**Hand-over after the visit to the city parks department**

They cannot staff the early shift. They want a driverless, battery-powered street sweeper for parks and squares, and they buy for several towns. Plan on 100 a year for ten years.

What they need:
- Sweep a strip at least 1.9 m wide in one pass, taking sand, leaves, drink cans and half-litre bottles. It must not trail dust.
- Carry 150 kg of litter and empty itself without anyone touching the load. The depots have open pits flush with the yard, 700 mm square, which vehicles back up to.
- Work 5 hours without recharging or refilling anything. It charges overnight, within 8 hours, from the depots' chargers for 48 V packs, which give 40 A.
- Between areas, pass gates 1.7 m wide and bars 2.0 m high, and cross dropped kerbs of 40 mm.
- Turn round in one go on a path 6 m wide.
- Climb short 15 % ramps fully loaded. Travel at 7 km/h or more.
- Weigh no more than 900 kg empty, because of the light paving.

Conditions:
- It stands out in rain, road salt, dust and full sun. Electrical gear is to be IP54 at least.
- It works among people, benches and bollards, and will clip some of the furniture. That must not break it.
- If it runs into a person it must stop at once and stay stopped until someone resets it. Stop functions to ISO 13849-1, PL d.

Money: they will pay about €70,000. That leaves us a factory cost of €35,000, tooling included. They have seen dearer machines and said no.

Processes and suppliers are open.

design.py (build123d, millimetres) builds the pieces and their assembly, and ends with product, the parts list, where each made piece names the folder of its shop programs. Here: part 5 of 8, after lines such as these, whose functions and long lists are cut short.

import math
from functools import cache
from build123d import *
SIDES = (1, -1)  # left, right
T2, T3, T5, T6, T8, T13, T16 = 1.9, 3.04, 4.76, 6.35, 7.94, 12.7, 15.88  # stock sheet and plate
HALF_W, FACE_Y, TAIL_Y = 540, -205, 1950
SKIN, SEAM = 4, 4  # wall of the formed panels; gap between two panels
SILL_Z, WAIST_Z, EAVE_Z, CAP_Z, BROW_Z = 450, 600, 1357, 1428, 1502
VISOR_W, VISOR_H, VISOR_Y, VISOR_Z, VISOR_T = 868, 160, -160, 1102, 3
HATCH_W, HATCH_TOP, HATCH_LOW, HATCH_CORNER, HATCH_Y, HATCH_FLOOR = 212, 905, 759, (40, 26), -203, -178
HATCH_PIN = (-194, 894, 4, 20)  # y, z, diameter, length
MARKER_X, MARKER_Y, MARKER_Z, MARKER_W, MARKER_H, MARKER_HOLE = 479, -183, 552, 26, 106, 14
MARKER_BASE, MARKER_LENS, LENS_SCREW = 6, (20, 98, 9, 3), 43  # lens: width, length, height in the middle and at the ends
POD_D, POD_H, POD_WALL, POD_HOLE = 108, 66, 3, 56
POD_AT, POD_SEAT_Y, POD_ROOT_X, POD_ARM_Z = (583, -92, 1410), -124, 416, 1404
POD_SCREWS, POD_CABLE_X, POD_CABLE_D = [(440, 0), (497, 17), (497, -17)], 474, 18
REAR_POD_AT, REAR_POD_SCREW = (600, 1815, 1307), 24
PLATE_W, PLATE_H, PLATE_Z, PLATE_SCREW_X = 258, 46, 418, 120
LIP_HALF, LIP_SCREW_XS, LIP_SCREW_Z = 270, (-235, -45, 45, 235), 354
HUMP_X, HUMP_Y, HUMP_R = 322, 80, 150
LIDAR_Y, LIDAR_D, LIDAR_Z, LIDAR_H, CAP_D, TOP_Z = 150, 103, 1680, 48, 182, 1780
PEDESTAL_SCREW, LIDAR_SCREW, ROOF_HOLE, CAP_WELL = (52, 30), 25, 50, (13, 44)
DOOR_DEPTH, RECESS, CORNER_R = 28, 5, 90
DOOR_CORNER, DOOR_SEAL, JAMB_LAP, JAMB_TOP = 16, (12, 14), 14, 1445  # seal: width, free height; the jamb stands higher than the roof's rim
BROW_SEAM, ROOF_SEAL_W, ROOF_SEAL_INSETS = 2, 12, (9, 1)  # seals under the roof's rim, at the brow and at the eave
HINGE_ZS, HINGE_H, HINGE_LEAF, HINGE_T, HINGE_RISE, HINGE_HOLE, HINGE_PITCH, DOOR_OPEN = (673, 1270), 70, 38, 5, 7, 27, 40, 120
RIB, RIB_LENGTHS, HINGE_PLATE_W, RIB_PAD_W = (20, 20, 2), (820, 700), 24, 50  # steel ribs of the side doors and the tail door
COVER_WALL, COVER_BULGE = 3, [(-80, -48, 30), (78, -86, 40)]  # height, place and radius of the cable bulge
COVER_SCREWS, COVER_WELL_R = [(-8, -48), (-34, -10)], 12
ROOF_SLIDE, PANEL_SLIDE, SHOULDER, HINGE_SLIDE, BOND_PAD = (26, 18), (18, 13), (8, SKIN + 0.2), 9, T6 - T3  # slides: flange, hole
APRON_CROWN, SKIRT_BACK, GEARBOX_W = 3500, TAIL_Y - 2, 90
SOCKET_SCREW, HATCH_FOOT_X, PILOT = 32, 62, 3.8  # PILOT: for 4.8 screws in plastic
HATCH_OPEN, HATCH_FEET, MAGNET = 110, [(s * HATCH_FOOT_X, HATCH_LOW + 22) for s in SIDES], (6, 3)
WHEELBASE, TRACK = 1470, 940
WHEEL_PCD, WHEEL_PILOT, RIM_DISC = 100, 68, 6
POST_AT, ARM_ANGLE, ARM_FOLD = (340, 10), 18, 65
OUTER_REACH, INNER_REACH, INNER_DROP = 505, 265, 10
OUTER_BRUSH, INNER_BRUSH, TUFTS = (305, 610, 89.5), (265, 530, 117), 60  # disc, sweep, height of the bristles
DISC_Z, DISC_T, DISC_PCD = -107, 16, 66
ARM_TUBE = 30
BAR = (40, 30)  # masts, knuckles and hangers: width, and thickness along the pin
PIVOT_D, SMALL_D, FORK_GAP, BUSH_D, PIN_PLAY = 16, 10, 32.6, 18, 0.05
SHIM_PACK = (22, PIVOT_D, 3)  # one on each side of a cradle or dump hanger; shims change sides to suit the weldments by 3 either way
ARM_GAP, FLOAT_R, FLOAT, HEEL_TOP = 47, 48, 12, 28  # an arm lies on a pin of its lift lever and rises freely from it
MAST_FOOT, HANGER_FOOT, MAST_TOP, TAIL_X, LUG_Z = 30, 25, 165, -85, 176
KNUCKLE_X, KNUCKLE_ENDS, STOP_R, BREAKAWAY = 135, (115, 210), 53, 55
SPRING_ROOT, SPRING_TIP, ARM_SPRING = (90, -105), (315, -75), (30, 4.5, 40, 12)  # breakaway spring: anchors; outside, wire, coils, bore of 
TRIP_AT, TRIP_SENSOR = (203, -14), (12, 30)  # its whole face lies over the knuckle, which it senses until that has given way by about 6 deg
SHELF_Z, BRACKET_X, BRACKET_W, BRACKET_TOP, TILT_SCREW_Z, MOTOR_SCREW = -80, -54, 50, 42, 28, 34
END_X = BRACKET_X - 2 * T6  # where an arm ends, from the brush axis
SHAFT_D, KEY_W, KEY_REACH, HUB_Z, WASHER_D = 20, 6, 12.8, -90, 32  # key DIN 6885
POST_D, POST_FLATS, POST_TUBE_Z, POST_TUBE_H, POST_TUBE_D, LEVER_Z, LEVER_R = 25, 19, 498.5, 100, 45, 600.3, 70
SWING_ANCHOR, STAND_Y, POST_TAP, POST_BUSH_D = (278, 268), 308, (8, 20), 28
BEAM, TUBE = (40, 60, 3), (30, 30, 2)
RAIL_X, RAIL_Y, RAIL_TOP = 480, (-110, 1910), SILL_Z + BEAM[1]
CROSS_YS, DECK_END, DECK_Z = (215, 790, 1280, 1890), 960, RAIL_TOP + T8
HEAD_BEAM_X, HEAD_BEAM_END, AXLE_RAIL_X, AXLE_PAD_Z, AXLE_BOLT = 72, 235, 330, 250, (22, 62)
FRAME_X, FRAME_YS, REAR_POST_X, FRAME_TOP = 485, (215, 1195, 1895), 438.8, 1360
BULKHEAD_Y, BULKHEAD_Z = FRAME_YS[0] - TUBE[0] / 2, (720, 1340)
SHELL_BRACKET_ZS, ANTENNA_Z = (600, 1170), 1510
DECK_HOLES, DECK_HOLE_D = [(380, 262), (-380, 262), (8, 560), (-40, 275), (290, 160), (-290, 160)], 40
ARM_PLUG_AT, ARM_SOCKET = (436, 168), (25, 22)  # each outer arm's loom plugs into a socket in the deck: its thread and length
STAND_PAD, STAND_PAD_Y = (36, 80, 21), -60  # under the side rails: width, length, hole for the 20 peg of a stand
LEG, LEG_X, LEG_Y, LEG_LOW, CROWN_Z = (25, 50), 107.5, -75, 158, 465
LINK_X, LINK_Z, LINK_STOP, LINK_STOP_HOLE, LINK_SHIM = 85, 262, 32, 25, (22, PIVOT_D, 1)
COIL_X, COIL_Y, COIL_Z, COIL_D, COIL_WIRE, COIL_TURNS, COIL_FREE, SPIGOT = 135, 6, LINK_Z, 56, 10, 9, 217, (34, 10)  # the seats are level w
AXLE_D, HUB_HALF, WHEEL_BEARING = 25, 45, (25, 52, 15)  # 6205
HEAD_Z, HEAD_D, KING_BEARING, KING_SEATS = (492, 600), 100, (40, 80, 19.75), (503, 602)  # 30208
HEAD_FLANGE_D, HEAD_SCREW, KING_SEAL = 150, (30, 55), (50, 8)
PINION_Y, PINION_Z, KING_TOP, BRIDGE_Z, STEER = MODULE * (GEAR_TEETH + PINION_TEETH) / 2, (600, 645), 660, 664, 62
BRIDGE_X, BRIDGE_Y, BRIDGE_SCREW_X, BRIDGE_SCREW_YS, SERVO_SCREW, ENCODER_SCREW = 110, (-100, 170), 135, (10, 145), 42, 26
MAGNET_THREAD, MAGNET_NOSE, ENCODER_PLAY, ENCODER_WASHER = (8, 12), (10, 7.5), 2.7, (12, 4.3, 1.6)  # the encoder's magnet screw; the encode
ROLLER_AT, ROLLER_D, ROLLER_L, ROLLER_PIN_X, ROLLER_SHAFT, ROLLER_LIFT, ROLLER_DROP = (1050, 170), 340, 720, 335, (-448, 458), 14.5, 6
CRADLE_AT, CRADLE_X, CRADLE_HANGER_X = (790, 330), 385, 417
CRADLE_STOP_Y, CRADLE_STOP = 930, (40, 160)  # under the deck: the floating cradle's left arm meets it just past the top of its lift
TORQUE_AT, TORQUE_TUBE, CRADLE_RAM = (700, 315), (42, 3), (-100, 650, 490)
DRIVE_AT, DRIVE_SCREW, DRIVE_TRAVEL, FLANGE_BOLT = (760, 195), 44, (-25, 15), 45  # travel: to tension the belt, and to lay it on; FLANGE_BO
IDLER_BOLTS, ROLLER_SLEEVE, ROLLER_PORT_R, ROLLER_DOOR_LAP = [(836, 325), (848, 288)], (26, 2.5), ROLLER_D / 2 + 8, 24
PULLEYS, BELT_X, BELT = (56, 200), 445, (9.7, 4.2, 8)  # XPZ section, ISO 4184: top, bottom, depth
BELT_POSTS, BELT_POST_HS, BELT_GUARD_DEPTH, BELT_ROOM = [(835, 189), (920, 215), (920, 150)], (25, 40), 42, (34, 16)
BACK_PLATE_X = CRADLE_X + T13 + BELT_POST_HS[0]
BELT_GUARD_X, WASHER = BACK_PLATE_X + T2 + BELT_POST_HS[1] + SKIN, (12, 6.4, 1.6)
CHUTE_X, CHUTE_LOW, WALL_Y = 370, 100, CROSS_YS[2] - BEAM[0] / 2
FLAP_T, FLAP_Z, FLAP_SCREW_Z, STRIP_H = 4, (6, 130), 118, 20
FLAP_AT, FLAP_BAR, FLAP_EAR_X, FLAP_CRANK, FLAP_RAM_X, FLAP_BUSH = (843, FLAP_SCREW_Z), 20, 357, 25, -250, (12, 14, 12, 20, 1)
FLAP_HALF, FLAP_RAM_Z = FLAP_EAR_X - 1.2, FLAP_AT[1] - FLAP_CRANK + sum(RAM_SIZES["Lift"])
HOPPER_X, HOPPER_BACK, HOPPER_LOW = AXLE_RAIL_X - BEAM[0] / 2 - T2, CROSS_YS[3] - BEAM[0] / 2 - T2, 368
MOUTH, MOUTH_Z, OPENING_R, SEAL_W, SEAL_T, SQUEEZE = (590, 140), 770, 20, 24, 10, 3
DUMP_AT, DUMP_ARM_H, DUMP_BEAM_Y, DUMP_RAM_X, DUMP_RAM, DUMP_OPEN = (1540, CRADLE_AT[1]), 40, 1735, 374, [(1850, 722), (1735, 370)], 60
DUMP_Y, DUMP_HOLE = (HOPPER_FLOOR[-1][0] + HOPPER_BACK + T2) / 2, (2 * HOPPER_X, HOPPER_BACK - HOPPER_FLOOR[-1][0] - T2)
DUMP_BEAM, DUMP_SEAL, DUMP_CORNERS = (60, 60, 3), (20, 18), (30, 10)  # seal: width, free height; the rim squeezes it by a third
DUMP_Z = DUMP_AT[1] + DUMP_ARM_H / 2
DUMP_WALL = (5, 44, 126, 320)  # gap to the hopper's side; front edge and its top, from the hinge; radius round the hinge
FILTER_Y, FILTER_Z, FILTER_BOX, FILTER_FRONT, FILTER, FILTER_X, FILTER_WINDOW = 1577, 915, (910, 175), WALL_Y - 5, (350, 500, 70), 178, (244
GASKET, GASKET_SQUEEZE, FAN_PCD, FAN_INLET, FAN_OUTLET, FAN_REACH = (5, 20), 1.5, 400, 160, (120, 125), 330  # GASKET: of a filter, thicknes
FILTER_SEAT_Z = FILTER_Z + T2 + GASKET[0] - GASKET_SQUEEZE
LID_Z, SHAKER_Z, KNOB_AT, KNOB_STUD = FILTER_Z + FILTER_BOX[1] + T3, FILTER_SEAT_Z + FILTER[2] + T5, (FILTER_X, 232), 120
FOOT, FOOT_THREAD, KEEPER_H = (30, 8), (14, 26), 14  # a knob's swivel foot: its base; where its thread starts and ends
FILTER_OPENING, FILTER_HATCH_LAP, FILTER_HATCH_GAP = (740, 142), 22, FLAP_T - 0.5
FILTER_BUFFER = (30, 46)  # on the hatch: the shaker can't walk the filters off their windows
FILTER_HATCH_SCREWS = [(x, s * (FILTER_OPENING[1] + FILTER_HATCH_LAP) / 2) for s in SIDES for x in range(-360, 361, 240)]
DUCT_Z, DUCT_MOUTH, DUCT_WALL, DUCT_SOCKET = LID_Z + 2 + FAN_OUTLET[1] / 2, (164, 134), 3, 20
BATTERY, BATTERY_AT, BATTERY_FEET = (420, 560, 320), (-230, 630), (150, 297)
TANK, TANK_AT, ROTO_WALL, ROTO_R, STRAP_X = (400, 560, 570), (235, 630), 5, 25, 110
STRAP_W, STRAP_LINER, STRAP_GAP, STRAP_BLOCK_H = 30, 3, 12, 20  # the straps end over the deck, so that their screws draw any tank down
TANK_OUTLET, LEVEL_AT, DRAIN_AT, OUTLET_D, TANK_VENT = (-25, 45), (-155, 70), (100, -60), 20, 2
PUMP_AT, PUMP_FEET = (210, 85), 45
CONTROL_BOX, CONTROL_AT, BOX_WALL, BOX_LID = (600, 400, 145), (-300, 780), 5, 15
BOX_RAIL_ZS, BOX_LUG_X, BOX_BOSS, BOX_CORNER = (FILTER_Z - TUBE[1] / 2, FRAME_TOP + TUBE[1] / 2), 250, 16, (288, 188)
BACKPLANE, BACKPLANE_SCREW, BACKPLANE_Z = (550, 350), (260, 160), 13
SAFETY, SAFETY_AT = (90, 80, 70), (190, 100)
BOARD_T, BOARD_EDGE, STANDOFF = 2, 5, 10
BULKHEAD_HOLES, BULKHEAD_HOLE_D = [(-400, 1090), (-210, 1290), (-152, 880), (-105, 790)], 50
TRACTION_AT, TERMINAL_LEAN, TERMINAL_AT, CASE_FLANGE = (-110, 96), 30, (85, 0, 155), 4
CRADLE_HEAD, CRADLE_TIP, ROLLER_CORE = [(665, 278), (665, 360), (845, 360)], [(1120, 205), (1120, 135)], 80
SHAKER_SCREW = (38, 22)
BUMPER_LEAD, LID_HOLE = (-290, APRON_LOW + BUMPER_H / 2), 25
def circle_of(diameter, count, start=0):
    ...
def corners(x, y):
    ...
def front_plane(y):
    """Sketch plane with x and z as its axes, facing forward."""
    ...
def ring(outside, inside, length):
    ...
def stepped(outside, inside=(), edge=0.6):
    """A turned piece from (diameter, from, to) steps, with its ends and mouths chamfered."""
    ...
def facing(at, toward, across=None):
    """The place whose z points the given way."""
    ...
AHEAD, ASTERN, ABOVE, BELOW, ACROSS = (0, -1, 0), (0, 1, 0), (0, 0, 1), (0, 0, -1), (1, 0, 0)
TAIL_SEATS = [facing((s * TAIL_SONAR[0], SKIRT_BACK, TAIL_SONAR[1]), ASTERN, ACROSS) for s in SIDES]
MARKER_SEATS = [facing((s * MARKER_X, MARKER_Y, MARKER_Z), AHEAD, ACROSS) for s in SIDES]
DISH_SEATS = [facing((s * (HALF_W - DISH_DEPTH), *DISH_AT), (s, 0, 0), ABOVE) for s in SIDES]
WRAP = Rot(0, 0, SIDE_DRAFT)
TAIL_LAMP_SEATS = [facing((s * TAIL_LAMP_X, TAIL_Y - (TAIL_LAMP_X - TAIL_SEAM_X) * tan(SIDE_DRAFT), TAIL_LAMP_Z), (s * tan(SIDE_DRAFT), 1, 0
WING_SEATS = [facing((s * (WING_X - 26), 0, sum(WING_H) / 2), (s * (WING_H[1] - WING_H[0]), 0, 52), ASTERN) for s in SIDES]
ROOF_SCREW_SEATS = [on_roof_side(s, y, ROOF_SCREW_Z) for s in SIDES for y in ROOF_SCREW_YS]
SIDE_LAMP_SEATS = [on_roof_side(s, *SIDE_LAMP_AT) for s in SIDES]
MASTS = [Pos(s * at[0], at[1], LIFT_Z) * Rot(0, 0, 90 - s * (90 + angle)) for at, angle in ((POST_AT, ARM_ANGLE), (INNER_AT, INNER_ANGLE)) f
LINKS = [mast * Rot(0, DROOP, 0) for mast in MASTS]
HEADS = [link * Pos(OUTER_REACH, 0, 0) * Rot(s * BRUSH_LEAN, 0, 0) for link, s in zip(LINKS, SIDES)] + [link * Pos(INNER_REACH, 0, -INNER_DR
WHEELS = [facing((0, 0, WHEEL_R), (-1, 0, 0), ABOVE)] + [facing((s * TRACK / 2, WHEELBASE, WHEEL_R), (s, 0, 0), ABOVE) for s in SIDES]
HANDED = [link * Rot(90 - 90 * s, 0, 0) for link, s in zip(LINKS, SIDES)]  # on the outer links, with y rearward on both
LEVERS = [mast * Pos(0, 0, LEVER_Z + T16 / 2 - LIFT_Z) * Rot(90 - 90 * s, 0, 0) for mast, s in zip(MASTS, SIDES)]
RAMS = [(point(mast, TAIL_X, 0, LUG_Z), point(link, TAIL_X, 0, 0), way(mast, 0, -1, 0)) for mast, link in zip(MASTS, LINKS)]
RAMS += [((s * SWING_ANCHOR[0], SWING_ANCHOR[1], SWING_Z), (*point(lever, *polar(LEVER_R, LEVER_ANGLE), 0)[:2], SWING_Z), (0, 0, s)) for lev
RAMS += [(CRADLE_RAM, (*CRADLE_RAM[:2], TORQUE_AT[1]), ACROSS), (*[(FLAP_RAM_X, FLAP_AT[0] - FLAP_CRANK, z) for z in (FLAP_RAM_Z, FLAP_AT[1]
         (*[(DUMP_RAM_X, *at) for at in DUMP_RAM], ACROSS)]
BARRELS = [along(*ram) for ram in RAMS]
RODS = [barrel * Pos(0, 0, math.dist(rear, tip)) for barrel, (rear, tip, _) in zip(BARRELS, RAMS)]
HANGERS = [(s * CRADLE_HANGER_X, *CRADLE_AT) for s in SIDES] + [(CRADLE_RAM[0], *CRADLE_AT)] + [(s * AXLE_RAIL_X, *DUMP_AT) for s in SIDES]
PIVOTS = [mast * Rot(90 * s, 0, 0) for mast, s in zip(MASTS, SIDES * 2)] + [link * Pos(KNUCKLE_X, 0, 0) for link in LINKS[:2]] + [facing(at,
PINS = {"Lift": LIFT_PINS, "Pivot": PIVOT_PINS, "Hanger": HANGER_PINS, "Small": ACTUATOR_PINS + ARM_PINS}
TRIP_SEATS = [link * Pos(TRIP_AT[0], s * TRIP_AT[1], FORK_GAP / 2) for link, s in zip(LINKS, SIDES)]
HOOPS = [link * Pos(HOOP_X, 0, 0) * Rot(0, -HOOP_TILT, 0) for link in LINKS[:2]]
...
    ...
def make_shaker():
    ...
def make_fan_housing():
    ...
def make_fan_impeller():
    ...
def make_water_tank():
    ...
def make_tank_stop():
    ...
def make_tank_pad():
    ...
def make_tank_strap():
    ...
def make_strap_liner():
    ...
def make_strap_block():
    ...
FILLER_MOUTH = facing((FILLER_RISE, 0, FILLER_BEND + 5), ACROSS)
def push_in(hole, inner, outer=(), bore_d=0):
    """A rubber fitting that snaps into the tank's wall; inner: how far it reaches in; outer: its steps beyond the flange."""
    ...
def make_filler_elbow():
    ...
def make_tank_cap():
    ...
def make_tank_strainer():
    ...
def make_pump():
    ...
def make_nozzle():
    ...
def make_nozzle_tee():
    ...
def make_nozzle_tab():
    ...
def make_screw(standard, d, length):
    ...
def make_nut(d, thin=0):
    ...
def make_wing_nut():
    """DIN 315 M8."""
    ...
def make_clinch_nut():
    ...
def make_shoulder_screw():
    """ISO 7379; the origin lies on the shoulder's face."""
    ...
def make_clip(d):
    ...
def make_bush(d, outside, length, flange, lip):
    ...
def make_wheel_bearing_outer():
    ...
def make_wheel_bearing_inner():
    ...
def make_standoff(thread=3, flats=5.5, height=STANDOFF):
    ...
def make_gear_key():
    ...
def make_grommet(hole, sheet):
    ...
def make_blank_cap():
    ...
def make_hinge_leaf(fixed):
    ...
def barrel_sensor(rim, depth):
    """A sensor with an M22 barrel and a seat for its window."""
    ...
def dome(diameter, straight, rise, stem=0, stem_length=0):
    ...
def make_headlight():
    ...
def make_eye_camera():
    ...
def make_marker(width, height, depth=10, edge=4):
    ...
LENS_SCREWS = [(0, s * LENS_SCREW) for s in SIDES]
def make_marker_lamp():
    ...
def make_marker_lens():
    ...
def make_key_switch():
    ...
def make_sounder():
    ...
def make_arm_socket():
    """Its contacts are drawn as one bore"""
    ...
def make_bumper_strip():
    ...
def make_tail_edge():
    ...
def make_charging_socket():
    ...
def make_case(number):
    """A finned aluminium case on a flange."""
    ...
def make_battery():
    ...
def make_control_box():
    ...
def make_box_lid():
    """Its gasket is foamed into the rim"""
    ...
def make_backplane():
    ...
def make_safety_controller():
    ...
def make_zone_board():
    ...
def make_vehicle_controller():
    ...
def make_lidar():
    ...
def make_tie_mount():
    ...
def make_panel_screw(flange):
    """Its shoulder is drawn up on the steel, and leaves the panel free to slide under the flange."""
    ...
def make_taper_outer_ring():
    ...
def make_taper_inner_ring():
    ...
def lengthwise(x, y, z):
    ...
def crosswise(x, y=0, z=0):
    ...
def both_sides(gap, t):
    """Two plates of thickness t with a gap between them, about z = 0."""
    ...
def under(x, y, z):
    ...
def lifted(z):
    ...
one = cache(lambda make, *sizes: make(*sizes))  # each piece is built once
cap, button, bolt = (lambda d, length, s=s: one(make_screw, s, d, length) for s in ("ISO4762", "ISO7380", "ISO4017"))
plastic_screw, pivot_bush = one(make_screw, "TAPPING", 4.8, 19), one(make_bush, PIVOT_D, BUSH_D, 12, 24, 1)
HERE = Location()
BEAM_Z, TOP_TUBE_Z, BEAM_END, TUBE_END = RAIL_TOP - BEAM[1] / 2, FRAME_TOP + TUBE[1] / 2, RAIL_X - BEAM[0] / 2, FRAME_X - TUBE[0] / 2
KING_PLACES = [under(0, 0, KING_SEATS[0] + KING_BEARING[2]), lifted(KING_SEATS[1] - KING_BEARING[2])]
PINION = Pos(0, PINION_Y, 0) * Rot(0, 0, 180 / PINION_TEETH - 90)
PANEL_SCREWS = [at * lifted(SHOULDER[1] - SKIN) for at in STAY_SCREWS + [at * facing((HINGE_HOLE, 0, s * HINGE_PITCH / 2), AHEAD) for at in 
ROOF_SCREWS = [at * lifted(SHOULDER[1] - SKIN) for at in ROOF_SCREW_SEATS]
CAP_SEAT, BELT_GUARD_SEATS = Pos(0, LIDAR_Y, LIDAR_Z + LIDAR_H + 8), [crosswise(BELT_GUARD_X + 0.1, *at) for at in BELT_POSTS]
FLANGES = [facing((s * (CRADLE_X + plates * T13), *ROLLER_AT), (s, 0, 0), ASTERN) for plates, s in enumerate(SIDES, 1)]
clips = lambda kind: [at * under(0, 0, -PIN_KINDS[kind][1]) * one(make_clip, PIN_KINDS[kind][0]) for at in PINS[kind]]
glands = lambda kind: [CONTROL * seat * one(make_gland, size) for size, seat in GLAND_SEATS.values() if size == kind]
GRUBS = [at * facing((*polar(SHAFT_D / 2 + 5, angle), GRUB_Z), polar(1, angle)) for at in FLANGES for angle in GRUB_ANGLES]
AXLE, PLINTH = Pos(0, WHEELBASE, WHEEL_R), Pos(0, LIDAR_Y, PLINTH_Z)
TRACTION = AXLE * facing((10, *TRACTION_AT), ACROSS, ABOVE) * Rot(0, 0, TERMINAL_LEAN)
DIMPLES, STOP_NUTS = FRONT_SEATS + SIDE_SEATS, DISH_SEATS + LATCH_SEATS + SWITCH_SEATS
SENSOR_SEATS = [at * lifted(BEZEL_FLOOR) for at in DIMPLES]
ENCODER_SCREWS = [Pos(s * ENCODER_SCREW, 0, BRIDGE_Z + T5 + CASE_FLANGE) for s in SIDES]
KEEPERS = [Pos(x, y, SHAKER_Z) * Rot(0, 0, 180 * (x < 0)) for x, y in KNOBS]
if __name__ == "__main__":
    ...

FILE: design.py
    TANK_STOPS = [facing((TANK_AT[0] + s * (TANK[0] / 2 + SEAL_T - SQUEEZE), TANK_AT[1], DECK_Z), (s, 0, 0), (0, s, 0)) for s in SIDES]
    TANK_PLACE = Pos(*TANK_AT, DECK_Z)
    OUTLET, LEVEL, DRAIN = (TANK_PLACE * at for at in TANK_PORTS)
    RIB_ROOTS = [at * facing((HINGE_PLATE_W / 2 - HINGE_HOLE, SKIN + T6 + RIB[0] / 2, 0), RIGHT, ABOVE) for at in DOOR_HINGES]
    assembly = Compound(children=[
        *[lengthwise(s * RAIL_X, RAIL_Y[0], BEAM_Z) * one(make_side_rail) for s in SIDES],  # Side rail
        *[crosswise(-BEAM_END, y, z) * one(make_cross_member) for y, z in [(y, BEAM_Z) for y in CROSS_YS[:3]] + [(RAIL_Y[0] + BEAM[0] / 2, DECK_Z + BEAM[1] / 2), (CROSS_YS[3], BEAM_Z)]],  # Cross member
        *[lengthwise(s * HEAD_BEAM_X, RAIL_Y[0] + BEAM[0], DECK_Z + BEAM[1] / 2) * one(make_head_beam) for s in SIDES],  # Head beam
        *[lengthwise(s * AXLE_RAIL_X, CROSS_YS[2] + BEAM[0] / 2, BEAM_Z) * one(make_axle_rail) for s in SIDES],  # Axle rail
        *[Pos(s * AXLE_RAIL_X, WHEELBASE, AXLE_PAD_Z + T13) * one(make_axle_hanger) for s in SIDES],  # Axle hanger
        *[Pos(s * AXLE_RAIL_X, WHEELBASE, AXLE_PAD_Z) * one(make_axle_foot) for s in SIDES],  # Axle foot
        *[Pos(s * RAIL_X, STAND_PAD_Y, SILL_Z - T8) * one(make_stand_pad) for s in SIDES],  # Stand pad
        lifted(RAIL_TOP) * make_deck(),  # Deck-1
        HERE * make_head_tube(),  # Head tube-1
        *[Pos(s * POST_AT[0], POST_AT[1], POST_TUBE_Z) * one(make_post_tube) for s in SIDES],  # Post tube
        *[Pos(x, y, DECK_Z) * cap(10, 25) for x, y in corners(*HEAD_SCREW)],  # Head screw
        *[Pos(x, y, DECK_Z) * cap(8, 16) for x, y in POST_SCREWS],  # Post screw
        *[Pos(s * SWING_ANCHOR[0], STAND_Y, DECK_Z) * Rot(0, 0, 90) * one(make_anchor_stand) for s in SIDES],  # Anchor stand
        *[Pos(s * SWING_ANCHOR[0], SWING_ANCHOR[1], LEVER_Z) * one(make_anchor_ear) for s in SIDES],  # Anchor ear
        *[Pos(at) * Rot(0, 0, 90) * one(make_cradle_hanger) for at in HANGERS],  # Cradle hanger
        crosswise(CRADLE_X + T13 / 2, CRADLE_STOP_Y, RAIL_TOP) * make_cradle_stop(),  # Cradle stop-1
        *[end * at * one(make_short_lug) for end in (crosswise(*CRADLE_RAM), crosswise(*RAMS[8][1]) * FLIP) for at in both_sides(BAR[1], T8)],  # Short lug
        *[crosswise(*RAMS[7][0]) * at * one(make_flap_hanger) for at in both_sides(BAR[1], T8)],  # Flap hanger
        HERE * make_apron_hanger(),  # Apron hanger-1
        HERE * make_chute(),  # Chute-1
        crosswise(CHUTE_X) * make_chute_side(),  # Chute side-1
        crosswise(-CHUTE_X - T2) * make_open_chute_side(),  # Open chute side-1
        *[crosswise(0, *FLAP_AT) * at * one(make_flap_ear) for at in both_sides(2 * FLAP_EAR_X, T13)],  # Flap ear
        front_plane(WALL_Y).location * make_chute_wall(),  # Chute wall-1
        HERE * make_hopper_floor(),  # Hopper floor-1
        *[crosswise(0) * at * one(make_hopper_side) for at in both_sides(2 * HOPPER_X, T2)],  # Hopper side
        HERE * make_hopper_back(),  # Hopper back-1
        Pos(0, DUMP_Y, HOPPER_LOW - T3) * make_hopper_rim(),  # Hopper rim-1
        *[crosswise(*RAMS[8][0]) * FLIP * at * one(make_dump_anchor) for at in both_sides(BAR[1], T8)],  # Dump anchor
        *[Pos(s * FRAME_X, FRAME_YS[0], DECK_Z) * one(make_front_post) for s in SIDES],  # Front post
        *[Pos(s * x, y, RAIL_TOP) * one(make_post) for x, y in ((FRAME_X, FRAME_YS[1]), (REAR_POST_X, FRAME_YS[2])) for s in SIDES],  # Post
        *[lengthwise(s * FRAME_X, BULKHEAD_Y, TOP_TUBE_Z) * one(make_top_rail) for s in SIDES],  # Top rail
        *[crosswise(-TUBE_END, y, z) * one(make_cross_tube) for y, z in [(y, TOP_TUBE_Z) for y in FRAME_YS] + [(FRAME_YS[1], FILTER_Z - TUBE[1] / 2)]],  # Cross tube
        *[lengthwise(s * REAR_POST_X, FRAME_YS[1] + TUBE[0] / 2, FILTER_Z - TUBE[1] / 2) * one(make_filter_rail) for s in SIDES],  # Filter rail
        lifted(FILTER_Z) * make_filter_tray(),  # Filter tray-1
        HERE * make_filter_lid(),  # Filter lid-1
        *[under(x, y, LID_Z - T3) * one(make_nut, 8, 6.8) for x, y in KNOBS],  # Knob nut
        TRAY * facing((0, -(FILTER[1] + T5) / 2 - 0.5, 0), AHEAD, ACROSS) * make_filter_stop(),  # Filter stop-1
        *[TRAY * crosswise(2 * k * FILTER_X) * one(make_filter_guide) for k in (1, 0, -1)],  # Filter guide
        front_plane(BULKHEAD_Y + T3).location * make_bulkhead(),  # Bulkhead-1
        lengthwise(BOX_RAIL_X, BULKHEAD_Y + T3, BOX_RAIL_ZS[0]) * make_lower_box_rail(),  # Lower box rail-1
        lengthwise(BOX_RAIL_X, BULKHEAD_Y + TUBE[0], BOX_RAIL_ZS[1]) * make_upper_box_rail(),  # Upper box rail-1
        *[at * one(make_hinge_tab) for at in FIXED_SIDES],  # Hinge tab
        *[at * lifted(-T2) * one(make_skirt_tab) for at in SKIRT_SEATS],  # Skirt tab
        *[at * lifted(-SKIN) * one(make_quarter_stay) for at in QUARTER_SEATS],  # Quarter stay
        *[at * lifted(-SKIN) * one(make_shell_stay) for at in SHELL_SEATS],  # Shell stay
        *[at * Rot(0, 0, 180 * (at.position.X > 0)) * lifted(-SKIN) * one(make_roof_tab) for at in ROOF_SCREW_SEATS],  # Roof tab
        HERE * make_lidar_stand(),  # Lidar stand-1
        *[Pos(s * HUMP_X, 0, 0) * one(make_antenna_stand) for s in SIDES],  # Antenna stand
        *[crosswise(0) * at * one(make_door_jamb) for at in both_sides(2 * FRAME_X + TUBE[0], T2)],  # Door jamb
        *[Pos(s * TRACK / 2, 0, 0) * one(make_mudguard) for s in SIDES],  # Mudguard
        *[at * under(0, 0, -t) * one(make_clinch_nut) for _, t, places in CLINCHED for at in places],  # Clinch nut

        AXLE * make_rear_axle(),  # Rear axle-1
        TRACTION * make_traction_motor(),  # Traction motor-1
        *[at * one(make_half_shaft) for at in WHEELS[1:]],  # Half shaft
        *[under(s * AXLE_RAIL_X + x, WHEELBASE + y, AXLE_PAD_Z - 12) * bolt(10, 25) for s in SIDES for x, y in corners(*AXLE_BOLT)],  # Axle bolt
        *[at * one(make_tyre) for at in WHEELS],  # Tyre
        *[at * one(make_rim) for at in WHEELS],  # Rim
        *[at * Pos(x, y, RIM_DISC / 2) * bolt(12, 20) for at in WHEELS for x, y in circle_of(WHEEL_PCD, 4, 45)],  # Wheel bolt

        lifted(CROWN_Z) * make_fork_crown(),  # Fork crown-1
        HERE * make_kingpin(),  # Kingpin-1
        *[at * one(make_steering_stop) for at in STEER_STOPS],  # Steering stop
        *[Pos(s * LEG_X, LEG_Y, LINK_Z) * one(make_fork_leg) for s in SIDES],  # Fork leg
        *[at * turn * lifted(LEG[0] / 2) * pivot_bush for at in LEG_PIVOTS for turn in (HERE, FLIP)],  # Link bush
        HERE * make_left_link(),  # Left link-1
        HERE * make_right_link(),  # Right link-1
        *[at * Pos(up, 0, LINK_X - LEG_X) * one(make_link_pin) for at in LEG_PIVOTS for up in (0, -LINK_STOP)],  # Link pin
        *[at * lifted(LINK_X + T8 - LEG_X) * one(ring, *LINK_SHIM) for at in LEG_PIVOTS],  # Link shim
        *[at * lifted(LINK_X + LINK_CLIP - LEG_X) * one(make_clip, PIVOT_D) for at in LEG_PIVOTS],  # Link clip
        *[Pos(s * COIL_X, COIL_Y, z) * one(make_spring_spigot) for z in (CROWN_Z - SPIGOT[1], COIL_Z) for s in SIDES],  # Spring spigot
        *[Pos(s * COIL_X, COIL_Y, COIL_Z) * one(make_fork_spring) for s in SIDES],  # Fork spring
        WHEELS[0] * lifted(-AXLE_GRIP / 2) * make_front_axle(),  # Front axle-1
        WHEELS[0] * make_front_hub(),  # Front hub-1
        *[WHEELS[0] * at * one(make_wheel_bearing_outer) for at in both_sides(2 * (HUB_HALF - WHEEL_BEARING[2]), WHEEL_BEARING[2])],  # Wheel bearing outer
        *[WHEELS[0] * at * one(make_wheel_bearing_inner) for at in both_sides(2 * (HUB_HALF - WHEEL_BEARING[2]), WHEEL_BEARING[2])],  # Wheel bearing inner
        WHEELS[0] * lifted(WHEEL_BEARING[2] - HUB_HALF) * make_inner_spacer(),  # Inner spacer-1
        *[WHEELS[0] * at * one(make_outer_spacer) for at in both_sides(2 * HUB_HALF, LINK_X - HUB_HALF)],  # Outer spacer
        *[at * one(make_nut, 20) for at in (WHEELS[0] * lifted(AXLE_GRIP / 2), lifted(GEAR_TOP + T5))],  # Lock nut
        *[at * one(make_taper_outer_ring) for at in KING_PLACES],  # Kingpin cup
        *[at * one(make_taper_inner_ring) for at in KING_PLACES],  # Kingpin cone
        lifted(HEAD_Z[0]) * ring(KING_BEARING[1], *KING_SEAL),  # Kingpin seal-1
        KEY_SEAT.location * make_gear_key(),  # Gear key-1
        lifted(KING_SEATS[1]) * make_steering_gear(),  # Steering gear-1
        lifted(GEAR_TOP) * make_thrust_washer(),  # Thrust washer-1
        lifted(KING_TOP) * make_encoder_magnet(),  # Encoder magnet-1
        HERE * make_steering_bridge(),  # Steering bridge-1
        front_plane(BRIDGE_Y[0]).location * make_front_gear_guard(),  # Front gear guard-1
        front_plane(BRIDGE_Y[1] + T2).location * make_rear_gear_guard(),  # Rear gear guard-1
        *[Pos(x, y, DECK_Z + T5) * cap(8, 16) for x, y in BRIDGE_SCREWS],  # Bridge screw
        Pos(0, PINION_Y, BRIDGE_Z + T5) * make_steering_servo(),  # Steering servo-1
        PINION * output_shaft(PINION_Z[1], PINION_Z[0] + 1, BRIDGE_Z + T5 + 30),  # Steering shaft-1
        PINION * lifted(PINION_Z[0]) * make_steering_pinion(),  # Steering pinion-1
        *[Pos(x, PINION_Y + y, BRIDGE_Z + T5 + 10) * cap(8, 25) for x, y in corners(SERVO_SCREW, SERVO_SCREW)],  # Servo screw
        *[under(x, PINION_Y + y, BRIDGE_Z) * one(make_nut, 8) for x, y in corners(SERVO_SCREW, SERVO_SCREW)],  # Servo nut
        lifted(BRIDGE_Z + T5) * make_steering_encoder(),  # Steering encoder-1
        *[at * one(ring, *ENCODER_WASHER) for at in ENCODER_SCREWS],  # Encoder washer
        *[at * lifted(ENCODER_WASHER[2]) * cap(4, 10) for at in ENCODER_SCREWS],  # Encoder screw

        *[at * one(make_outer_mast) for at in MASTS[:2]],  # Outer mast
        *[at * one(make_inner_mast) for at in MASTS[2:]],  # Inner mast
        *[at * lifted(-MAST_FOOT - T8) * one(make_mast_stop) for at in MASTS],  # Mast stop
        *[mast * Rot(90, 0, 0) * at * one(make_mast_lug) for mast in MASTS for at in both_sides(BAR[1], T8)],  # Mast lug
        *[at * lifted(MAST_TOP) * one(make_swing_post) for at in MASTS[:2]],  # Swing post
        *[Pos(s * POST_AT[0], POST_AT[1], POST_TUBE_Z) * at * one(make_bush, POST_D, POST_BUSH_D, 21.5, 35, 1.5) for s in SIDES for at in (lifted(POST_TUBE_H), FLIP)],  # Post bush
        *[at * one(make_swing_lever) for at in LEVERS],  # Swing lever
        *[at * turn * lifted(BAR[1] / 2) * pivot_bush for at in PIVOTS for turn in (HERE, FLIP)],  # Pivot bush
        *[at * one(make_lift_pin) for at in PINS["Lift"]],  # Lift pin
        *clips("Lift"),  # Lift clip
        *[at * one(make_pivot_pin) for at in PINS["Pivot"]],  # Pivot pin
        *clips("Pivot"),  # Pivot clip
        *[at * one(make_hanger_pin) for at in PINS["Hanger"]],  # Hanger pin
        *clips("Hanger"),  # Hanger clip
        *[at * under(0, 0, -past) * one(ring, *SHIM_PACK) for at in PINS["Hanger"] for past in (SHIM_PACK[2] + FORK_GAP, 0)],  # Shim pack
        *[at * one(make_small_pin) for at in PINS["Small"]],  # Small pin
        *clips("Small"),  # Small clip
        *[link * Rot(90, 0, 0) * at * one(make_lift_lever) for link in LINKS for at in both_sides(FORK_GAP, T6)],  # Lift lever
        *[link * Rot(90, 0, 0) * at * one(make_outer_cheek) for link in LINKS[:2] for at in both_sides(ARM_GAP, T8)],  # Outer cheek
        *[link * Rot(90, 0, 0) * at * one(make_inner_cheek) for link in LINKS[2:] for at in both_sides(ARM_GAP, T8)],  # Inner cheek
        *[link * at * one(make_jaw) for link in HANDED for at in both_sides(FORK_GAP, T6)],  # Jaw
        *[at * one(make_knuckle) for at in LINKS[:2]],  # Knuckle
        *[at * crosswise(KNUCKLE_ENDS[1]) * one(make_arm_tube) for at in LINKS[:2]],  # Arm tube
        *[link * Pos(*SPRING_TIP) * at * one(make_spring_ear) for link in HANDED for at in both_sides(ARM_TUBE, T8)],  # Spring ear
        *[at * one(make_arm_spring) for at in ARM_SPRINGS],  # Arm spring
        *[at * one(stepped, ((TRIP_SENSOR[0], 0, TRIP_SENSOR[1]),)) for at in TRIP_SEATS],  # Trip sensor
        *[at * lifted(T6) * one(make_nut, TRIP_SENSOR[0]) for at in TRIP_SEATS],  # Trip nut
        *[at * one(make_guard_hoop) for at in HOOPS],  # Guard hoop
        *[at * one(make_hoop_edge) for at in HOOPS],  # Hoop edge
        *[at * crosswise(x + END_X, 0, z) * one(make_tilt_plate) for at, (x, z) in zip(LINKS, [(OUTER_REACH, 0)] * 2 + [(INNER_REACH, -INNER_DROP)] * 2)],  # Tilt plate
        *[at * one(make_motor_bracket) for at in HEADS],  # Motor bracket
        *[at * facing((END_X, 0, s * TILT_SCREW_Z), (-1, 0, 0)) * cap(6, 14) for at in HEADS for s in SIDES],  # Tilt screw
        *[at * one(make_brush_motor) for at in HEADS],  # Brush motor
        *[at * one(output_shaft, HUB_Z, DISC_Z - DISC_T + 1, SHELF_Z + 30) for at in HEADS],  # Brush shaft
        *[at * under(x, y, SHELF_Z - T6) * cap(6, 16) for at in HEADS for x, y in corners(MOTOR_SCREW, MOTOR_SCREW)],  # Motor screw
        *[at * one(make_brush_hub) for at in HEADS],  # Brush hub
        *[at * one(make_end_washer) for at in SHAFT_ENDS],  # End washer
        *[at * lifted(T3) * cap(8, 20) for at in SHAFT_ENDS],  # End screw
        *[at * lifted(DISC_Z) * one(brush_disc, OUTER_BRUSH[0]) for at in HEADS[:2]],  # Outer disc
        *[at * lifted(DISC_Z) * one(brush_disc, INNER_BRUSH[0]) for at in HEADS[2:]],  # Inner disc
        *[at * lifted(DISC_Z - DISC_T) * one(make_bristles, *OUTER_BRUSH) for at in HEADS[:2]],  # Outer bristles
        *[at * lifted(DISC_Z - DISC_T) * one(make_bristles, *INNER_BRUSH) for at in HEADS[2:]],  # Inner bristles
        *[at * under(x, y, DISC_Z - DISC_T) * cap(8, 25) for at in HEADS for x, y in circle_of(DISC_PCD, 4, 45)],  # Disc screw
        *[at * one(make_motor_cover_a) for at in HEADS[:2]],  # Motor cover A
        *[at * one(make_motor_cover_b) for at in HEADS[:2]],  # Motor cover B
        *[at * facing((x, -s * (GEARBOX_W / 2 + COVER_WALL), z), (0, -s, 0)) * button(5, 12) for at in HEADS[:2] for s in SIDES for x, z in COVER_SCREWS],  # Cover screw
        *[at * one(make_actuator_barrel, "Brush") for at in BARRELS[:4]],  # Brush actuator
        *[at * one(make_actuator_rod, "Brush") for at in RODS[:4]],  # Brush rod
        *[at * one(make_actuator_barrel, "Lift") for at in BARRELS[6:8]],  # Lift actuator
        *[at * one(make_actuator_rod, "Lift") for at in RODS[6:8]],  # Lift rod
        *[at * one(make_actuator_barrel, "Swing") for at in BARRELS[4:6]],  # Swing actuator
        *[at * one(make_actuator_rod, "Swing") for at in RODS[4:6]],  # Swing rod

        crosswise(CRADLE_X) * make_left_cradle_arm(),  # Left cradle arm-1
        crosswise(-CRADLE_X - T13) * make_right_cradle_arm(),  # Right cradle arm-1
        crosswise(-CRADLE_X - 2 * T13) * make_idler_arm(),  # Idler arm-1
        *[facing((-CRADLE_X - 2 * T13, *at), RIGHT) * bolt(10, 25) for at in IDLER_BOLTS],  # Idler bolt
        crosswise(-CRADLE_X, *TORQUE_AT) * make_torque_tube(),  # Torque tube-1
        *[crosswise(*HANGERS[2]) * at * one(make_cradle_lug) for at in both_sides(ARM_GAP, T8)],  # Cradle lug
        *[crosswise(*HANGERS[2]) * at * one(make_roller_lever) for at in both_sides(FORK_GAP, T6)],  # Roller lever
        crosswise(0, *ROLLER_AT) * Rot(0, 0, 90) * make_roller_shaft(),  # Roller shaft-1
        crosswise(0, *ROLLER_AT) * Rot(0, 0, 90) * make_roller_brush(),  # Roller brush-1
        Pos(ROLLER_PIN_X, ROLLER_AT[0], ROLLER_AT[1] - ROLLER_CORE / 2) * ring(6, 3.6, ROLLER_CORE),  # Roller pin-1
        facing((-ROLLER_L / 2, *ROLLER_AT), RIGHT) * make_roller_sleeve(),  # Roller sleeve-1
        crosswise(-CHUTE_X - 2 * T2) * make_roller_door(),  # Roller door-1
        *[at * lifted(T2) * button(4, 6) for at in ROLLER_DOOR_SEATS],  # Roller door screw
        *[at * one(make_flange_unit) for at in FLANGES],  # Flange unit
        *[at * one(make_flange_unit_ring) for at in FLANGES],  # Flange unit ring
        *[at * one(stepped, ((6, -5, 0),)) for at in GRUBS],  # Grub screw
        *[at * Pos(s * FLANGE_BOLT, 0, 12) * bolt(10, 25) for at in FLANGES for s in SIDES],  # Flange bolt
        crosswise(CRADLE_X, *DRIVE_AT) * make_roller_motor(),  # Roller motor-1
        crosswise(CRADLE_X - 40, *DRIVE_AT) * ring(19, 0, BELT_X - CRADLE_X + 52),  # Roller motor shaft-1
        *[crosswise(CRADLE_X + T13, *DRIVE_AT) * Pos(x, y) * bolt(8, 25) for x, y in corners(DRIVE_SCREW, DRIVE_SCREW)],  # Drive screw
        crosswise(BELT_X, *DRIVE_AT) * make_pulley(PULLEYS[0], 19),  # Motor pulley-1
        crosswise(BELT_X, *ROLLER_AT) * make_pulley(PULLEYS[1], SHAFT_D),  # Roller pulley-1
        facing((BELT_X, *DRIVE_AT), ACROSS, (0, ROLLER_AT[0] - DRIVE_AT[0], ROLLER_AT[1] - DRIVE_AT[1])) * make_belt(),  # Belt-1
        *[crosswise(CRADLE_X + T13, *at) * one(make_standoff, 6, 10, BELT_POST_HS[0]) for at in BELT_POSTS],  # Plate post
        crosswise(BACK_PLATE_X) * make_belt_back_plate(),  # Belt back plate-1
        *[crosswise(BACK_PLATE_X + T2, *at) * one(make_standoff, 6, 10, BELT_POST_HS[1]) for at in BELT_POSTS],  # Guard post
        crosswise(BELT_GUARD_X) * make_belt_guard(),  # Belt guard-1

        *[at * lifted(WASHER[2]) * button(6, 12) for at in BELT_GUARD_SEATS],  # Guard screw
        crosswise(0, *FLAP_AT) * make_flap_bar(),  # Flap bar-1
        *[crosswise(FLAP_RAM_X, *FLAP_AT) * at * one(make_flap_crank) for at in both_sides(BAR[1], T8)],  # Flap crank
        *[facing((s * FLAP_EAR_X, *FLAP_AT), (-s, 0, 0)) * one(make_bush, *FLAP_BUSH) for s in SIDES],  # Flap bush
        *[facing((s * FLAP_HALF, *FLAP_AT), (s, 0, 0)) * one(make_shoulder_screw) for s in SIDES],  # Shoulder screw
        FLAP_SEATS[0] * make_litter_flap(),  # Litter flap-1
        FLAP_SEATS[1] * make_long_flap(),  # Long flap-1
        *[at * one(make_short_flap) for at in FLAP_SEATS[2:]],  # Short flap
        *[at * lifted(FLAP_T) * one(make_long_strip) for at in FLAP_SEATS[:2]],  # Long strip
        *[at * lifted(FLAP_T) * one(make_short_strip) for at in FLAP_SEATS[2:]],  # Short strip
        *[at * lifted(FLAP_T + T2) * cap(4, 10) for at in FLAP_SCREWS],  # Flap screw

        *[crosswise(0, *DUMP_AT) * at * one(make_dump_arm) for at in both_sides(2 * (DUMP_ARM_X - T13), T13)],  # Dump arm
        crosswise(-AXLE_RAIL_X, DUMP_BEAM_Y, DUMP_Z - DUMP_BEAM[1] / 2) * make_dump_beam(),  # Dump beam-1
        Pos(0, DUMP_Y, DUMP_Z) * make_dump_door(),  # Dump door-1
        *[crosswise(0, *DUMP_AT) * at * one(make_dump_wall) for at in both_sides(2 * (HOPPER_X - DUMP_WALL[0] - T3), T3)],  # Dump wall
        Pos(0, DUMP_Y, DUMP_Z + T3) * make_dump_seal(),  # Dump seal-1
        BARRELS[8] * make_actuator_barrel("Dump"),  # Dump actuator-1
        RODS[8] * make_actuator_rod("Dump"),  # Dump rod-1
        *[Pos(s * FILTER_X, FILTER_Y, FILTER_SEAT_Z) * one(make_filter) for s in SIDES],  # Filter
        *[under(s * FILTER_X, FILTER_Y, FILTER_SEAT_Z) * one(cover_plate, tuple(side - 2 * GASKET[1] for side in FILTER[:2]), *GASKET[::-1], (), True) for s in SIDES],  # Filter gasket
        Pos(0, FILTER_Y, SHAKER_Z - T5) * make_filter_clamp(),  # Filter clamp-1
        *[Pos(x, y, SHAKER_Z) * one(ring, 30, 0, FLAP_T) for x, y in KNOBS],  # Clamp pad
        *[at * one(make_foot_keeper) for at in KEEPERS],  # Foot keeper
        *[at * lifted(FLAP_T) * one(make_swivel_foot) for at in KEEPERS],  # Swivel foot
        *[at * lifted(FLAP_T + FOOT_THREAD[0]) * one(make_star_knob) for at in KEEPERS],  # Star knob
        *[Pos(x, y, LID_Z) * one(make_wing_nut) for x, y in KNOBS],  # Knob lock nut
        Pos(0, FILTER_Y, SHAKER_Z) * make_shaker(),  # Shaker-1
        *[Pos(x, FILTER_Y + y, SHAKER_Z + CASE_FLANGE) * cap(4, 8) for x, y in corners(*SHAKER_SCREW)],  # Shaker screw
        FILTER_HATCH_SEAT * under(0, 0, FILTER_HATCH_GAP) * make_hatch_gasket(),  # Hatch gasket-1
        FILTER_HATCH_SEAT * lifted(FILTER_HATCH_GAP) * make_filter_hatch(),  # Filter hatch-1
        *[FILTER_HATCH_SEAT * under(s * FILTER_X, FILTER[2] / 2, FILTER_HATCH_GAP) * one(ring, FILTER_BUFFER[0], 0, FILTER_BUFFER[1]) for s in SIDES],  # Filter buffer
        *[FILTER_HATCH_SEAT * Pos(x, y, FILTER_HATCH_GAP + T3) * cap(4, 12) for x, y in FILTER_HATCH_SCREWS],  # Filter hatch screw
        LID * make_fan_housing(),  # Fan housing-1
        LID * make_fan_impeller(),  # Fan impeller-1
        *[LID * Pos(x, y, CASE_FLANGE) * cap(4, 10) for x, y in circle_of(FAN_PCD, 6)],  # Fan screw
        facing((0, FILTER_Y + FAN_REACH, DUCT_Z), ASTERN, ACROSS) * make_exhaust_duct(),  # Exhaust duct-1
        facing((0, TAIL_Y - SKIN + SQUEEZE, DUCT_Z), AHEAD, ACROSS) * make_duct_seal(),  # Duct seal-1

        *[at * one(make_tank_stop) for at in TANK_STOPS],  # Tank stop
        *[at * one(make_tank_pad) for at in TANK_STOPS],  # Tank pad
        TANK_PLACE * make_water_tank(),  # Water tank-1
        TANK_PLACE * FILLER_SEAT * make_filler_elbow(),  # Filler elbow-1
        TANK_PLACE * FILLER_SEAT * FILLER_MOUTH * make_tank_cap(),  # Tank cap-1
        LEVEL * push_in(OUTLET_D, 70, [(12, 5, 12)]),  # Level switch-1
        DRAIN * push_in(OUTLET_D, 12, [(14, 5, 30)]),  # Drain plug-1
        OUTLET * make_tank_strainer(),  # Tank strainer-1
        *[Pos(TANK_AT[0] + s * STRAP_X, TANK_AT[1], DECK_Z) * one(make_tank_strap) for s in SIDES],  # Tank strap
        *[Pos(TANK_AT[0] + s * STRAP_X, TANK_AT[1], DECK_Z) * one(make_strap_liner) for s in SIDES],  # Strap liner
        *[Pos(x, y, DECK_Z + STRAP_GAP) * one(make_strap_block) for x, y in STRAP_SCREWS],  # Strap block
        *[Pos(x, y, DECK_Z + STRAP_GAP + STRAP_BLOCK_H) * one(ring, 24, 8.4, 2) for x, y in STRAP_SCREWS],  # Strap washer
        *[Pos(x, y, DECK_Z + STRAP_GAP + STRAP_BLOCK_H + 2) * cap(8, 50) for x, y in STRAP_SCREWS],  # Strap screw
        Pos(*PUMP_AT, DECK_Z) * make_pump(),  # Pump-1
        *[Pos(x, y, DECK_Z + 5) * cap(6, 12) for x, y in PUMP_SCREWS],  # Pump screw
        *[at * one(make_nozzle_tab) for at in NOZZLE_TABS],  # Nozzle tab
        *[at * one(make_nozzle) for at in NOZZLE_SEATS],  # Nozzle
        *[at * under(0, 0, -T3) * one(make_nut, 10) for at in NOZZLE_SEATS[:2]],  # Nozzle nut
        *[at * under(0, 0, -T3) * one(make_nozzle_tee) for at in NOZZLE_SEATS[2:]],  # Nozzle tee

        Pos(*BATTERY_AT, DECK_Z) * make_battery(),  # Battery-1
        *[Pos(x, y, DECK_Z + 8) * cap(8, 16) for x, y in BATTERY_SCREWS],  # Battery screw
        CASES[0][0] * make_case(0),  # Power box-1
        CASES[1][0] * make_case(1),  # Converter-1
        CASES[2][0] * make_case(2),  # Computer-1
        CASES[3][0] * make_case(3),  # Inverter-1
        CASES[4][0] * make_case(4),  # Logic supply-1
        *[at * lifted(CASE_FLANGE) * cap(4, 10) for at in CASE_SCREWS + [IN_BOX * Pos(x, y) for x, y in SAFETY_SCREWS]],  # Case screw
        CONTROL * make_control_box(),  # Control box-1
        *[CONTROL * Pos(x, y, CASE_FLANGE) * cap(6, 45) for x, y in BOX_LUGS],  # Box screw
        *[CONTROL * under(x, y, -TUBE[0]) * one(make_nut, 6) for x, y in BOX_LUGS],  # Box nut
        CONTROL * under(0, 0, CONTROL_BOX[2] + BOX_LID) * make_box_lid(),  # Box lid-1
        *[CONTROL * Pos(x, y, CONTROL_BOX[2] + BOX_LID) * cap(6, 25) for x, y in corners(*BOX_CORNER)],  # Box lid screw
        *glands("Large"),  # Large gland
        *glands("Medium"),  # Medium gland
        *glands("Small"),  # Small gland
        CONTROL * lifted(BACKPLANE_Z) * make_backplane(),  # Backplane-1
        *[IN_BOX * Pos(x, y) * cap(6, 12) for x, y in corners(*BACKPLANE_SCREW)],  # Backplane screw
        IN_BOX * Pos(*SAFETY_AT) * make_safety_controller(),  # Safety controller-1
        *[IN_BOX * Pos(x, y) * one(make_standoff) for x, y in BOARD_POSTS],  # Standoff
        *[IN_BOX * at * lifted(STANDOFF) * one(make_zone_board) for at, _ in BOARDS[:3]],  # Zone board
        IN_BOX * BOARDS[3][0] * lifted(STANDOFF) * make_vehicle_controller(),  # Vehicle controller-1
        *[IN_BOX * Pos(x, y, STANDOFF + BOARD_T) * cap(3, 6) for x, y in BOARD_POSTS],  # Board screw
        *[Pos(x, y, RAIL_TOP) * one(make_grommet, DECK_HOLE_D, T8) for x, y in DECK_HOLES],  # Deck grommet
        *[facing((x, BULKHEAD_Y, z), ASTERN) * one(make_grommet, BULKHEAD_HOLE_D, T3) for x, z in BULKHEAD_HOLES],  # Bulkhead grommet
        facing((0, FILTER_FRONT, SHAKER_Z + 30), AHEAD) * make_grommet(LID_HOLE, T3),  # Lid grommet-1
        *[at * one(make_tie_mount) for _, at, _ in MOUNTS.values()],  # Tie mount
        *[Pos(s * HUMP_X, HUMP_Y, ANTENNA_Z) * one(dome, 90, 12, 20, 22, 16) for s in SIDES],  # Satellite antenna
        *[under(s * HUMP_X, HUMP_Y, ANTENNA_Z - T3) * one(make_nut, 22) for s in SIDES],  # Antenna nut

        HERE * make_front_shell(),  # Front shell-1
        *[Pos(s * FRAME_X, BULKHEAD_Y, z) * Rot(0, 90 - 90 * s, 0) * one(make_shell_bracket) for s in SIDES for z in SHELL_BRACKET_ZS],  # Shell bracket
        *[facing((s * FRAME_X, BULKHEAD_Y + TUBE[2], z), ASTERN) * cap(6, 10) for s in SIDES for z in SHELL_BRACKET_ZS],  # Shell screw
        VISOR_SEAT * make_visor(),  # Visor-1
        *[at * one(make_headlight) for at in LAMP_SEATS],  # Headlight
        *[at * lifted(1) * one(stepped, ((94, 0, 6),), ((72, 0, 6),), 2) for at in LAMP_SEATS],  # Headlight ring
        *[at * lifted(1) * one(dome, 54, 4, 12) for at in LAMP_SEATS],  # Headlight lens
        VISOR_SEAT * lifted(VISOR_T) * make_eye_camera(),  # Main camera-1
        VISOR_SEAT * lifted(VISOR_T + 3) * dome(33, 2, 6),  # Main camera lens-1
        *[at * one(make_sensor_bezel) for at in DIMPLES],  # Sensor bezel
        *[at * one(make_blank_cap) for at in SPARE_SEATS],  # Blank cap
        *[at * one(barrel_sensor, 32, 30) for at in SENSOR_SEATS[:2]],  # Camera
        *[at * lifted(3) * one(dome, 17.6, 2, 4) for at in SENSOR_SEATS[:2]],  # Camera lens
        *[at * one(barrel_sensor, 30, 20) for at in SENSOR_SEATS[2:] + TAIL_SEATS],  # Sonar
        *[at * under(0, 0, -t) * one(make_nut, 22) for seats, t in ((DIMPLES, SKIN), (TAIL_SEATS, T2)) for at in seats],  # Sensor nut
        *[at * one(make_marker_lamp) for at in MARKER_SEATS],  # Marker lamp
        *[at * lifted(MARKER_BASE) * one(make_marker_lens) for at in MARKER_SEATS],  # Marker lens
        *[at * Pos(x, y, MARKER_BASE + MARKER_LENS[3]) * button(3, 8) for at in MARKER_SEATS for x, y in LENS_SCREWS],  # Lens screw
        HERE * make_charging_well(),  # Charging well-1
        SOCKET_SEAT * make_charging_socket(),  # Charging socket-1
        *[SOCKET_SEAT * Pos(x, y) * button(5, 12) for x, y in corners(SOCKET_SCREW, SOCKET_SCREW)],  # Socket screw
        SWITCH_SEATS[0] * make_key_switch(),  # Key switch-1
        SWITCH_SEATS[1] * stepped([(22, -40, 0), (29.5, 0, 11), (23, 11, 13)]),  # Reset button-1
        SOUNDER_SEAT * make_sounder(),  # Sounder-1
        SOUNDER_SEAT * under(0, 0, -T3) * one(make_nut, 22),  # Sounder nut-1
        *[at * one(make_arm_socket) for at in ARM_SOCKET_SEATS],  # Arm socket
        *[at * under(0, 0, -T8) * one(make_nut, ARM_SOCKET[0]) for at in ARM_SOCKET_SEATS],  # Arm socket nut
        HERE * make_hatch(),  # Hatch-1
        *[facing((s * (HATCH_W / 2 - 12), *HATCH_PIN[:2]), (s, 0, 0)) * one(ring, HATCH_PIN[2], 0, HATCH_PIN[3]) for s in SIDES],  # Hatch pin
        *[facing((x, HATCH_FLOOR, z), side) * one(ring, MAGNET[0], 0, MAGNET[1]) for side in (AHEAD, ASTERN) for x, z in HATCH_FEET],  # Hatch magnet
        HERE * make_left_pod(),  # Left pod-1
        HERE * make_right_pod(),  # Right pod-1
        *[Pos(s * REAR_POD_AT[0], *REAR_POD_AT[1:]) * Rot(0, 0, 90 - 90 * s) * one(make_rear_pod) for s in SIDES],  # Rear pod
        *[facing((s * x, POD_SEAT_Y + SKIN, POD_ARM_Z + z), ASTERN) * plastic_screw for s in SIDES for x, z in POD_SCREWS],  # Pod screw
        *[facing((s * (HALF_W - SKIN), REAR_POD_AT[1] + k * REAR_POD_SCREW, REAR_POD_AT[2]), (-s, 0, 0)) * plastic_screw for s in SIDES for k in SIDES],  # Rear pod screw
        *[at * one(dome, 66, 36, 30, POD_HOLE - 0.6, 4) for at in POD_SEATS[1:3]],  # Beacon
        *[at * one(stepped, ((POD_HOLE - 0.6, -4, 0), (88, 0, 26)), (), 3) for at in POD_SEATS[::3]],  # Pod camera
        *[at * lifted(26) * one(dome, 40, 2, 11) for at in POD_SEATS[::3]],  # Pod camera lens
        HERE * make_apron(),  # Apron-1
        HERE * make_bumper_strip(),  # Bumper strip-1
        LIP_SEAT * make_scuff_strip(),  # Scuff strip-1
        *[LIP_SEAT * Pos(x, 0, T5) * button(5, 12) for x in LIP_SCREW_XS],  # Scuff screw
        PLATE_SEAT * make_number_plate(),  # Number plate-1
        *[PLATE_SEAT * Pos(s * PLATE_SCREW_X, 0, T2) * button(6, 16) for s in SIDES],  # Plate screw
        *[PLATE_SEAT * under(s * PLATE_SCREW_X, 0, -SKIN - T3) * one(make_nut, 6) for s in SIDES],  # Plate nut
        HERE * make_left_skirt(),  # Left skirt-1
        HERE * make_right_skirt(),  # Right skirt-1
        *[at * button(6, 10) for at in SKIRT_SEATS],  # Skirt screw
        HERE * make_tail_edge(),  # Tail edge-1
        *[crosswise(0) * at * one(make_access_cover) for at in both_sides(2 * HALF_W, T2)],  # Access cover
        *[at * lifted(T2) * button(4, 6) for at in ACCESS_SEATS],  # Access screw
        HERE * make_left_quarter_panel(),  # Left quarter panel-1
        HERE * make_right_quarter_panel(),  # Right quarter panel-1
        *[at * one(ring, *WASHER) for at in BELT_GUARD_SEATS + [CAP_SEAT]],  # Washer
        *[at * one(make_panel_screw, PANEL_SLIDE[0]) for at in PANEL_SCREWS],  # Panel screw
        *[at * one(make_marker, MARKER_W, MARKER_H) for at in TAIL_LAMP_SEATS],  # Tail lamp
        *[at * one(stepped, ((22, -40, 0), (29.5, 0, 11), (20, 11, 16))) for at in DISH_SEATS],  # Stop button
        *[at * lifted(16) * one(dome, 40, 8, 6) for at in DISH_SEATS],  # Stop button head
        *[at * under(0, 0, -SKIN) * one(make_nut, 22) for at in STOP_NUTS],  # Panel nut
        HERE * make_roof(),  # Roof-1
        lifted(BROW_Z + BROW_SEAM / 2) * make_brow_seal(),  # Brow seal-1
        *[lifted(EAVE_Z - SEAM / 2) * Rot(0, 90 - 90 * s, 0) * one(make_eave_seal) for s in SIDES],  # Eave seal
        *[at * one(make_panel_screw, ROOF_SLIDE[0]) for at in ROOF_SCREWS],  # Roof screw
        *[at * one(make_marker, 24, 44) for at in SIDE_LAMP_SEATS],  # Side lamp
        PLINTH * make_pedestal(),  # Pedestal-1
        *[PLINTH * under(x, y, -SKIN - T6) * one(make_screw, "TAPPING", 4.8, 22) for x, y in corners(*PEDESTAL_SCREW)],  # Pedestal screw
        *[PLINTH * at * one(dome, 34, 2, 7, MARKER_HOLE - 0.6, 6) for at in WING_SEATS],  # Radio antenna
        Pos(0, LIDAR_Y, LIDAR_Z) * make_lidar(),  # Lidar-1
        *[under(x, LIDAR_Y + y, LIDAR_Z - SKIN) * button(5, 12) for x, y in corners(LIDAR_SCREW, LIDAR_SCREW)],  # Lidar screw
        Pos(0, LIDAR_Y, LIDAR_Z + LIDAR_H) * make_lidar_cap(),  # Lidar cap-1
        CAP_SEAT * lifted(WASHER[2]) * cap(6, 16),  # Cap screw-1
        HERE * make_left_door(),  # Left door-1
        HERE * make_right_door(),  # Right door-1
        HERE * make_tail_door(),  # Tail door-1
        *[crosswise(0) * at * one(make_door_seal) for at in both_sides(2 * (HALF_W - DOOR_DEPTH - DOOR_SEAL[1]), DOOR_SEAL[1])],  # Door seal
        *[at * Pos(0, -HINGE_RISE) * (WRAP if k > 3 else HERE) * Pos(0, HINGE_RISE) * one(make_hinge_leaf, True) for k, at in enumerate(DOOR_HINGES)],  # Fixed leaf
        *[at * one(make_hinge_leaf, False) for at in DOOR_HINGES],  # Moving leaf
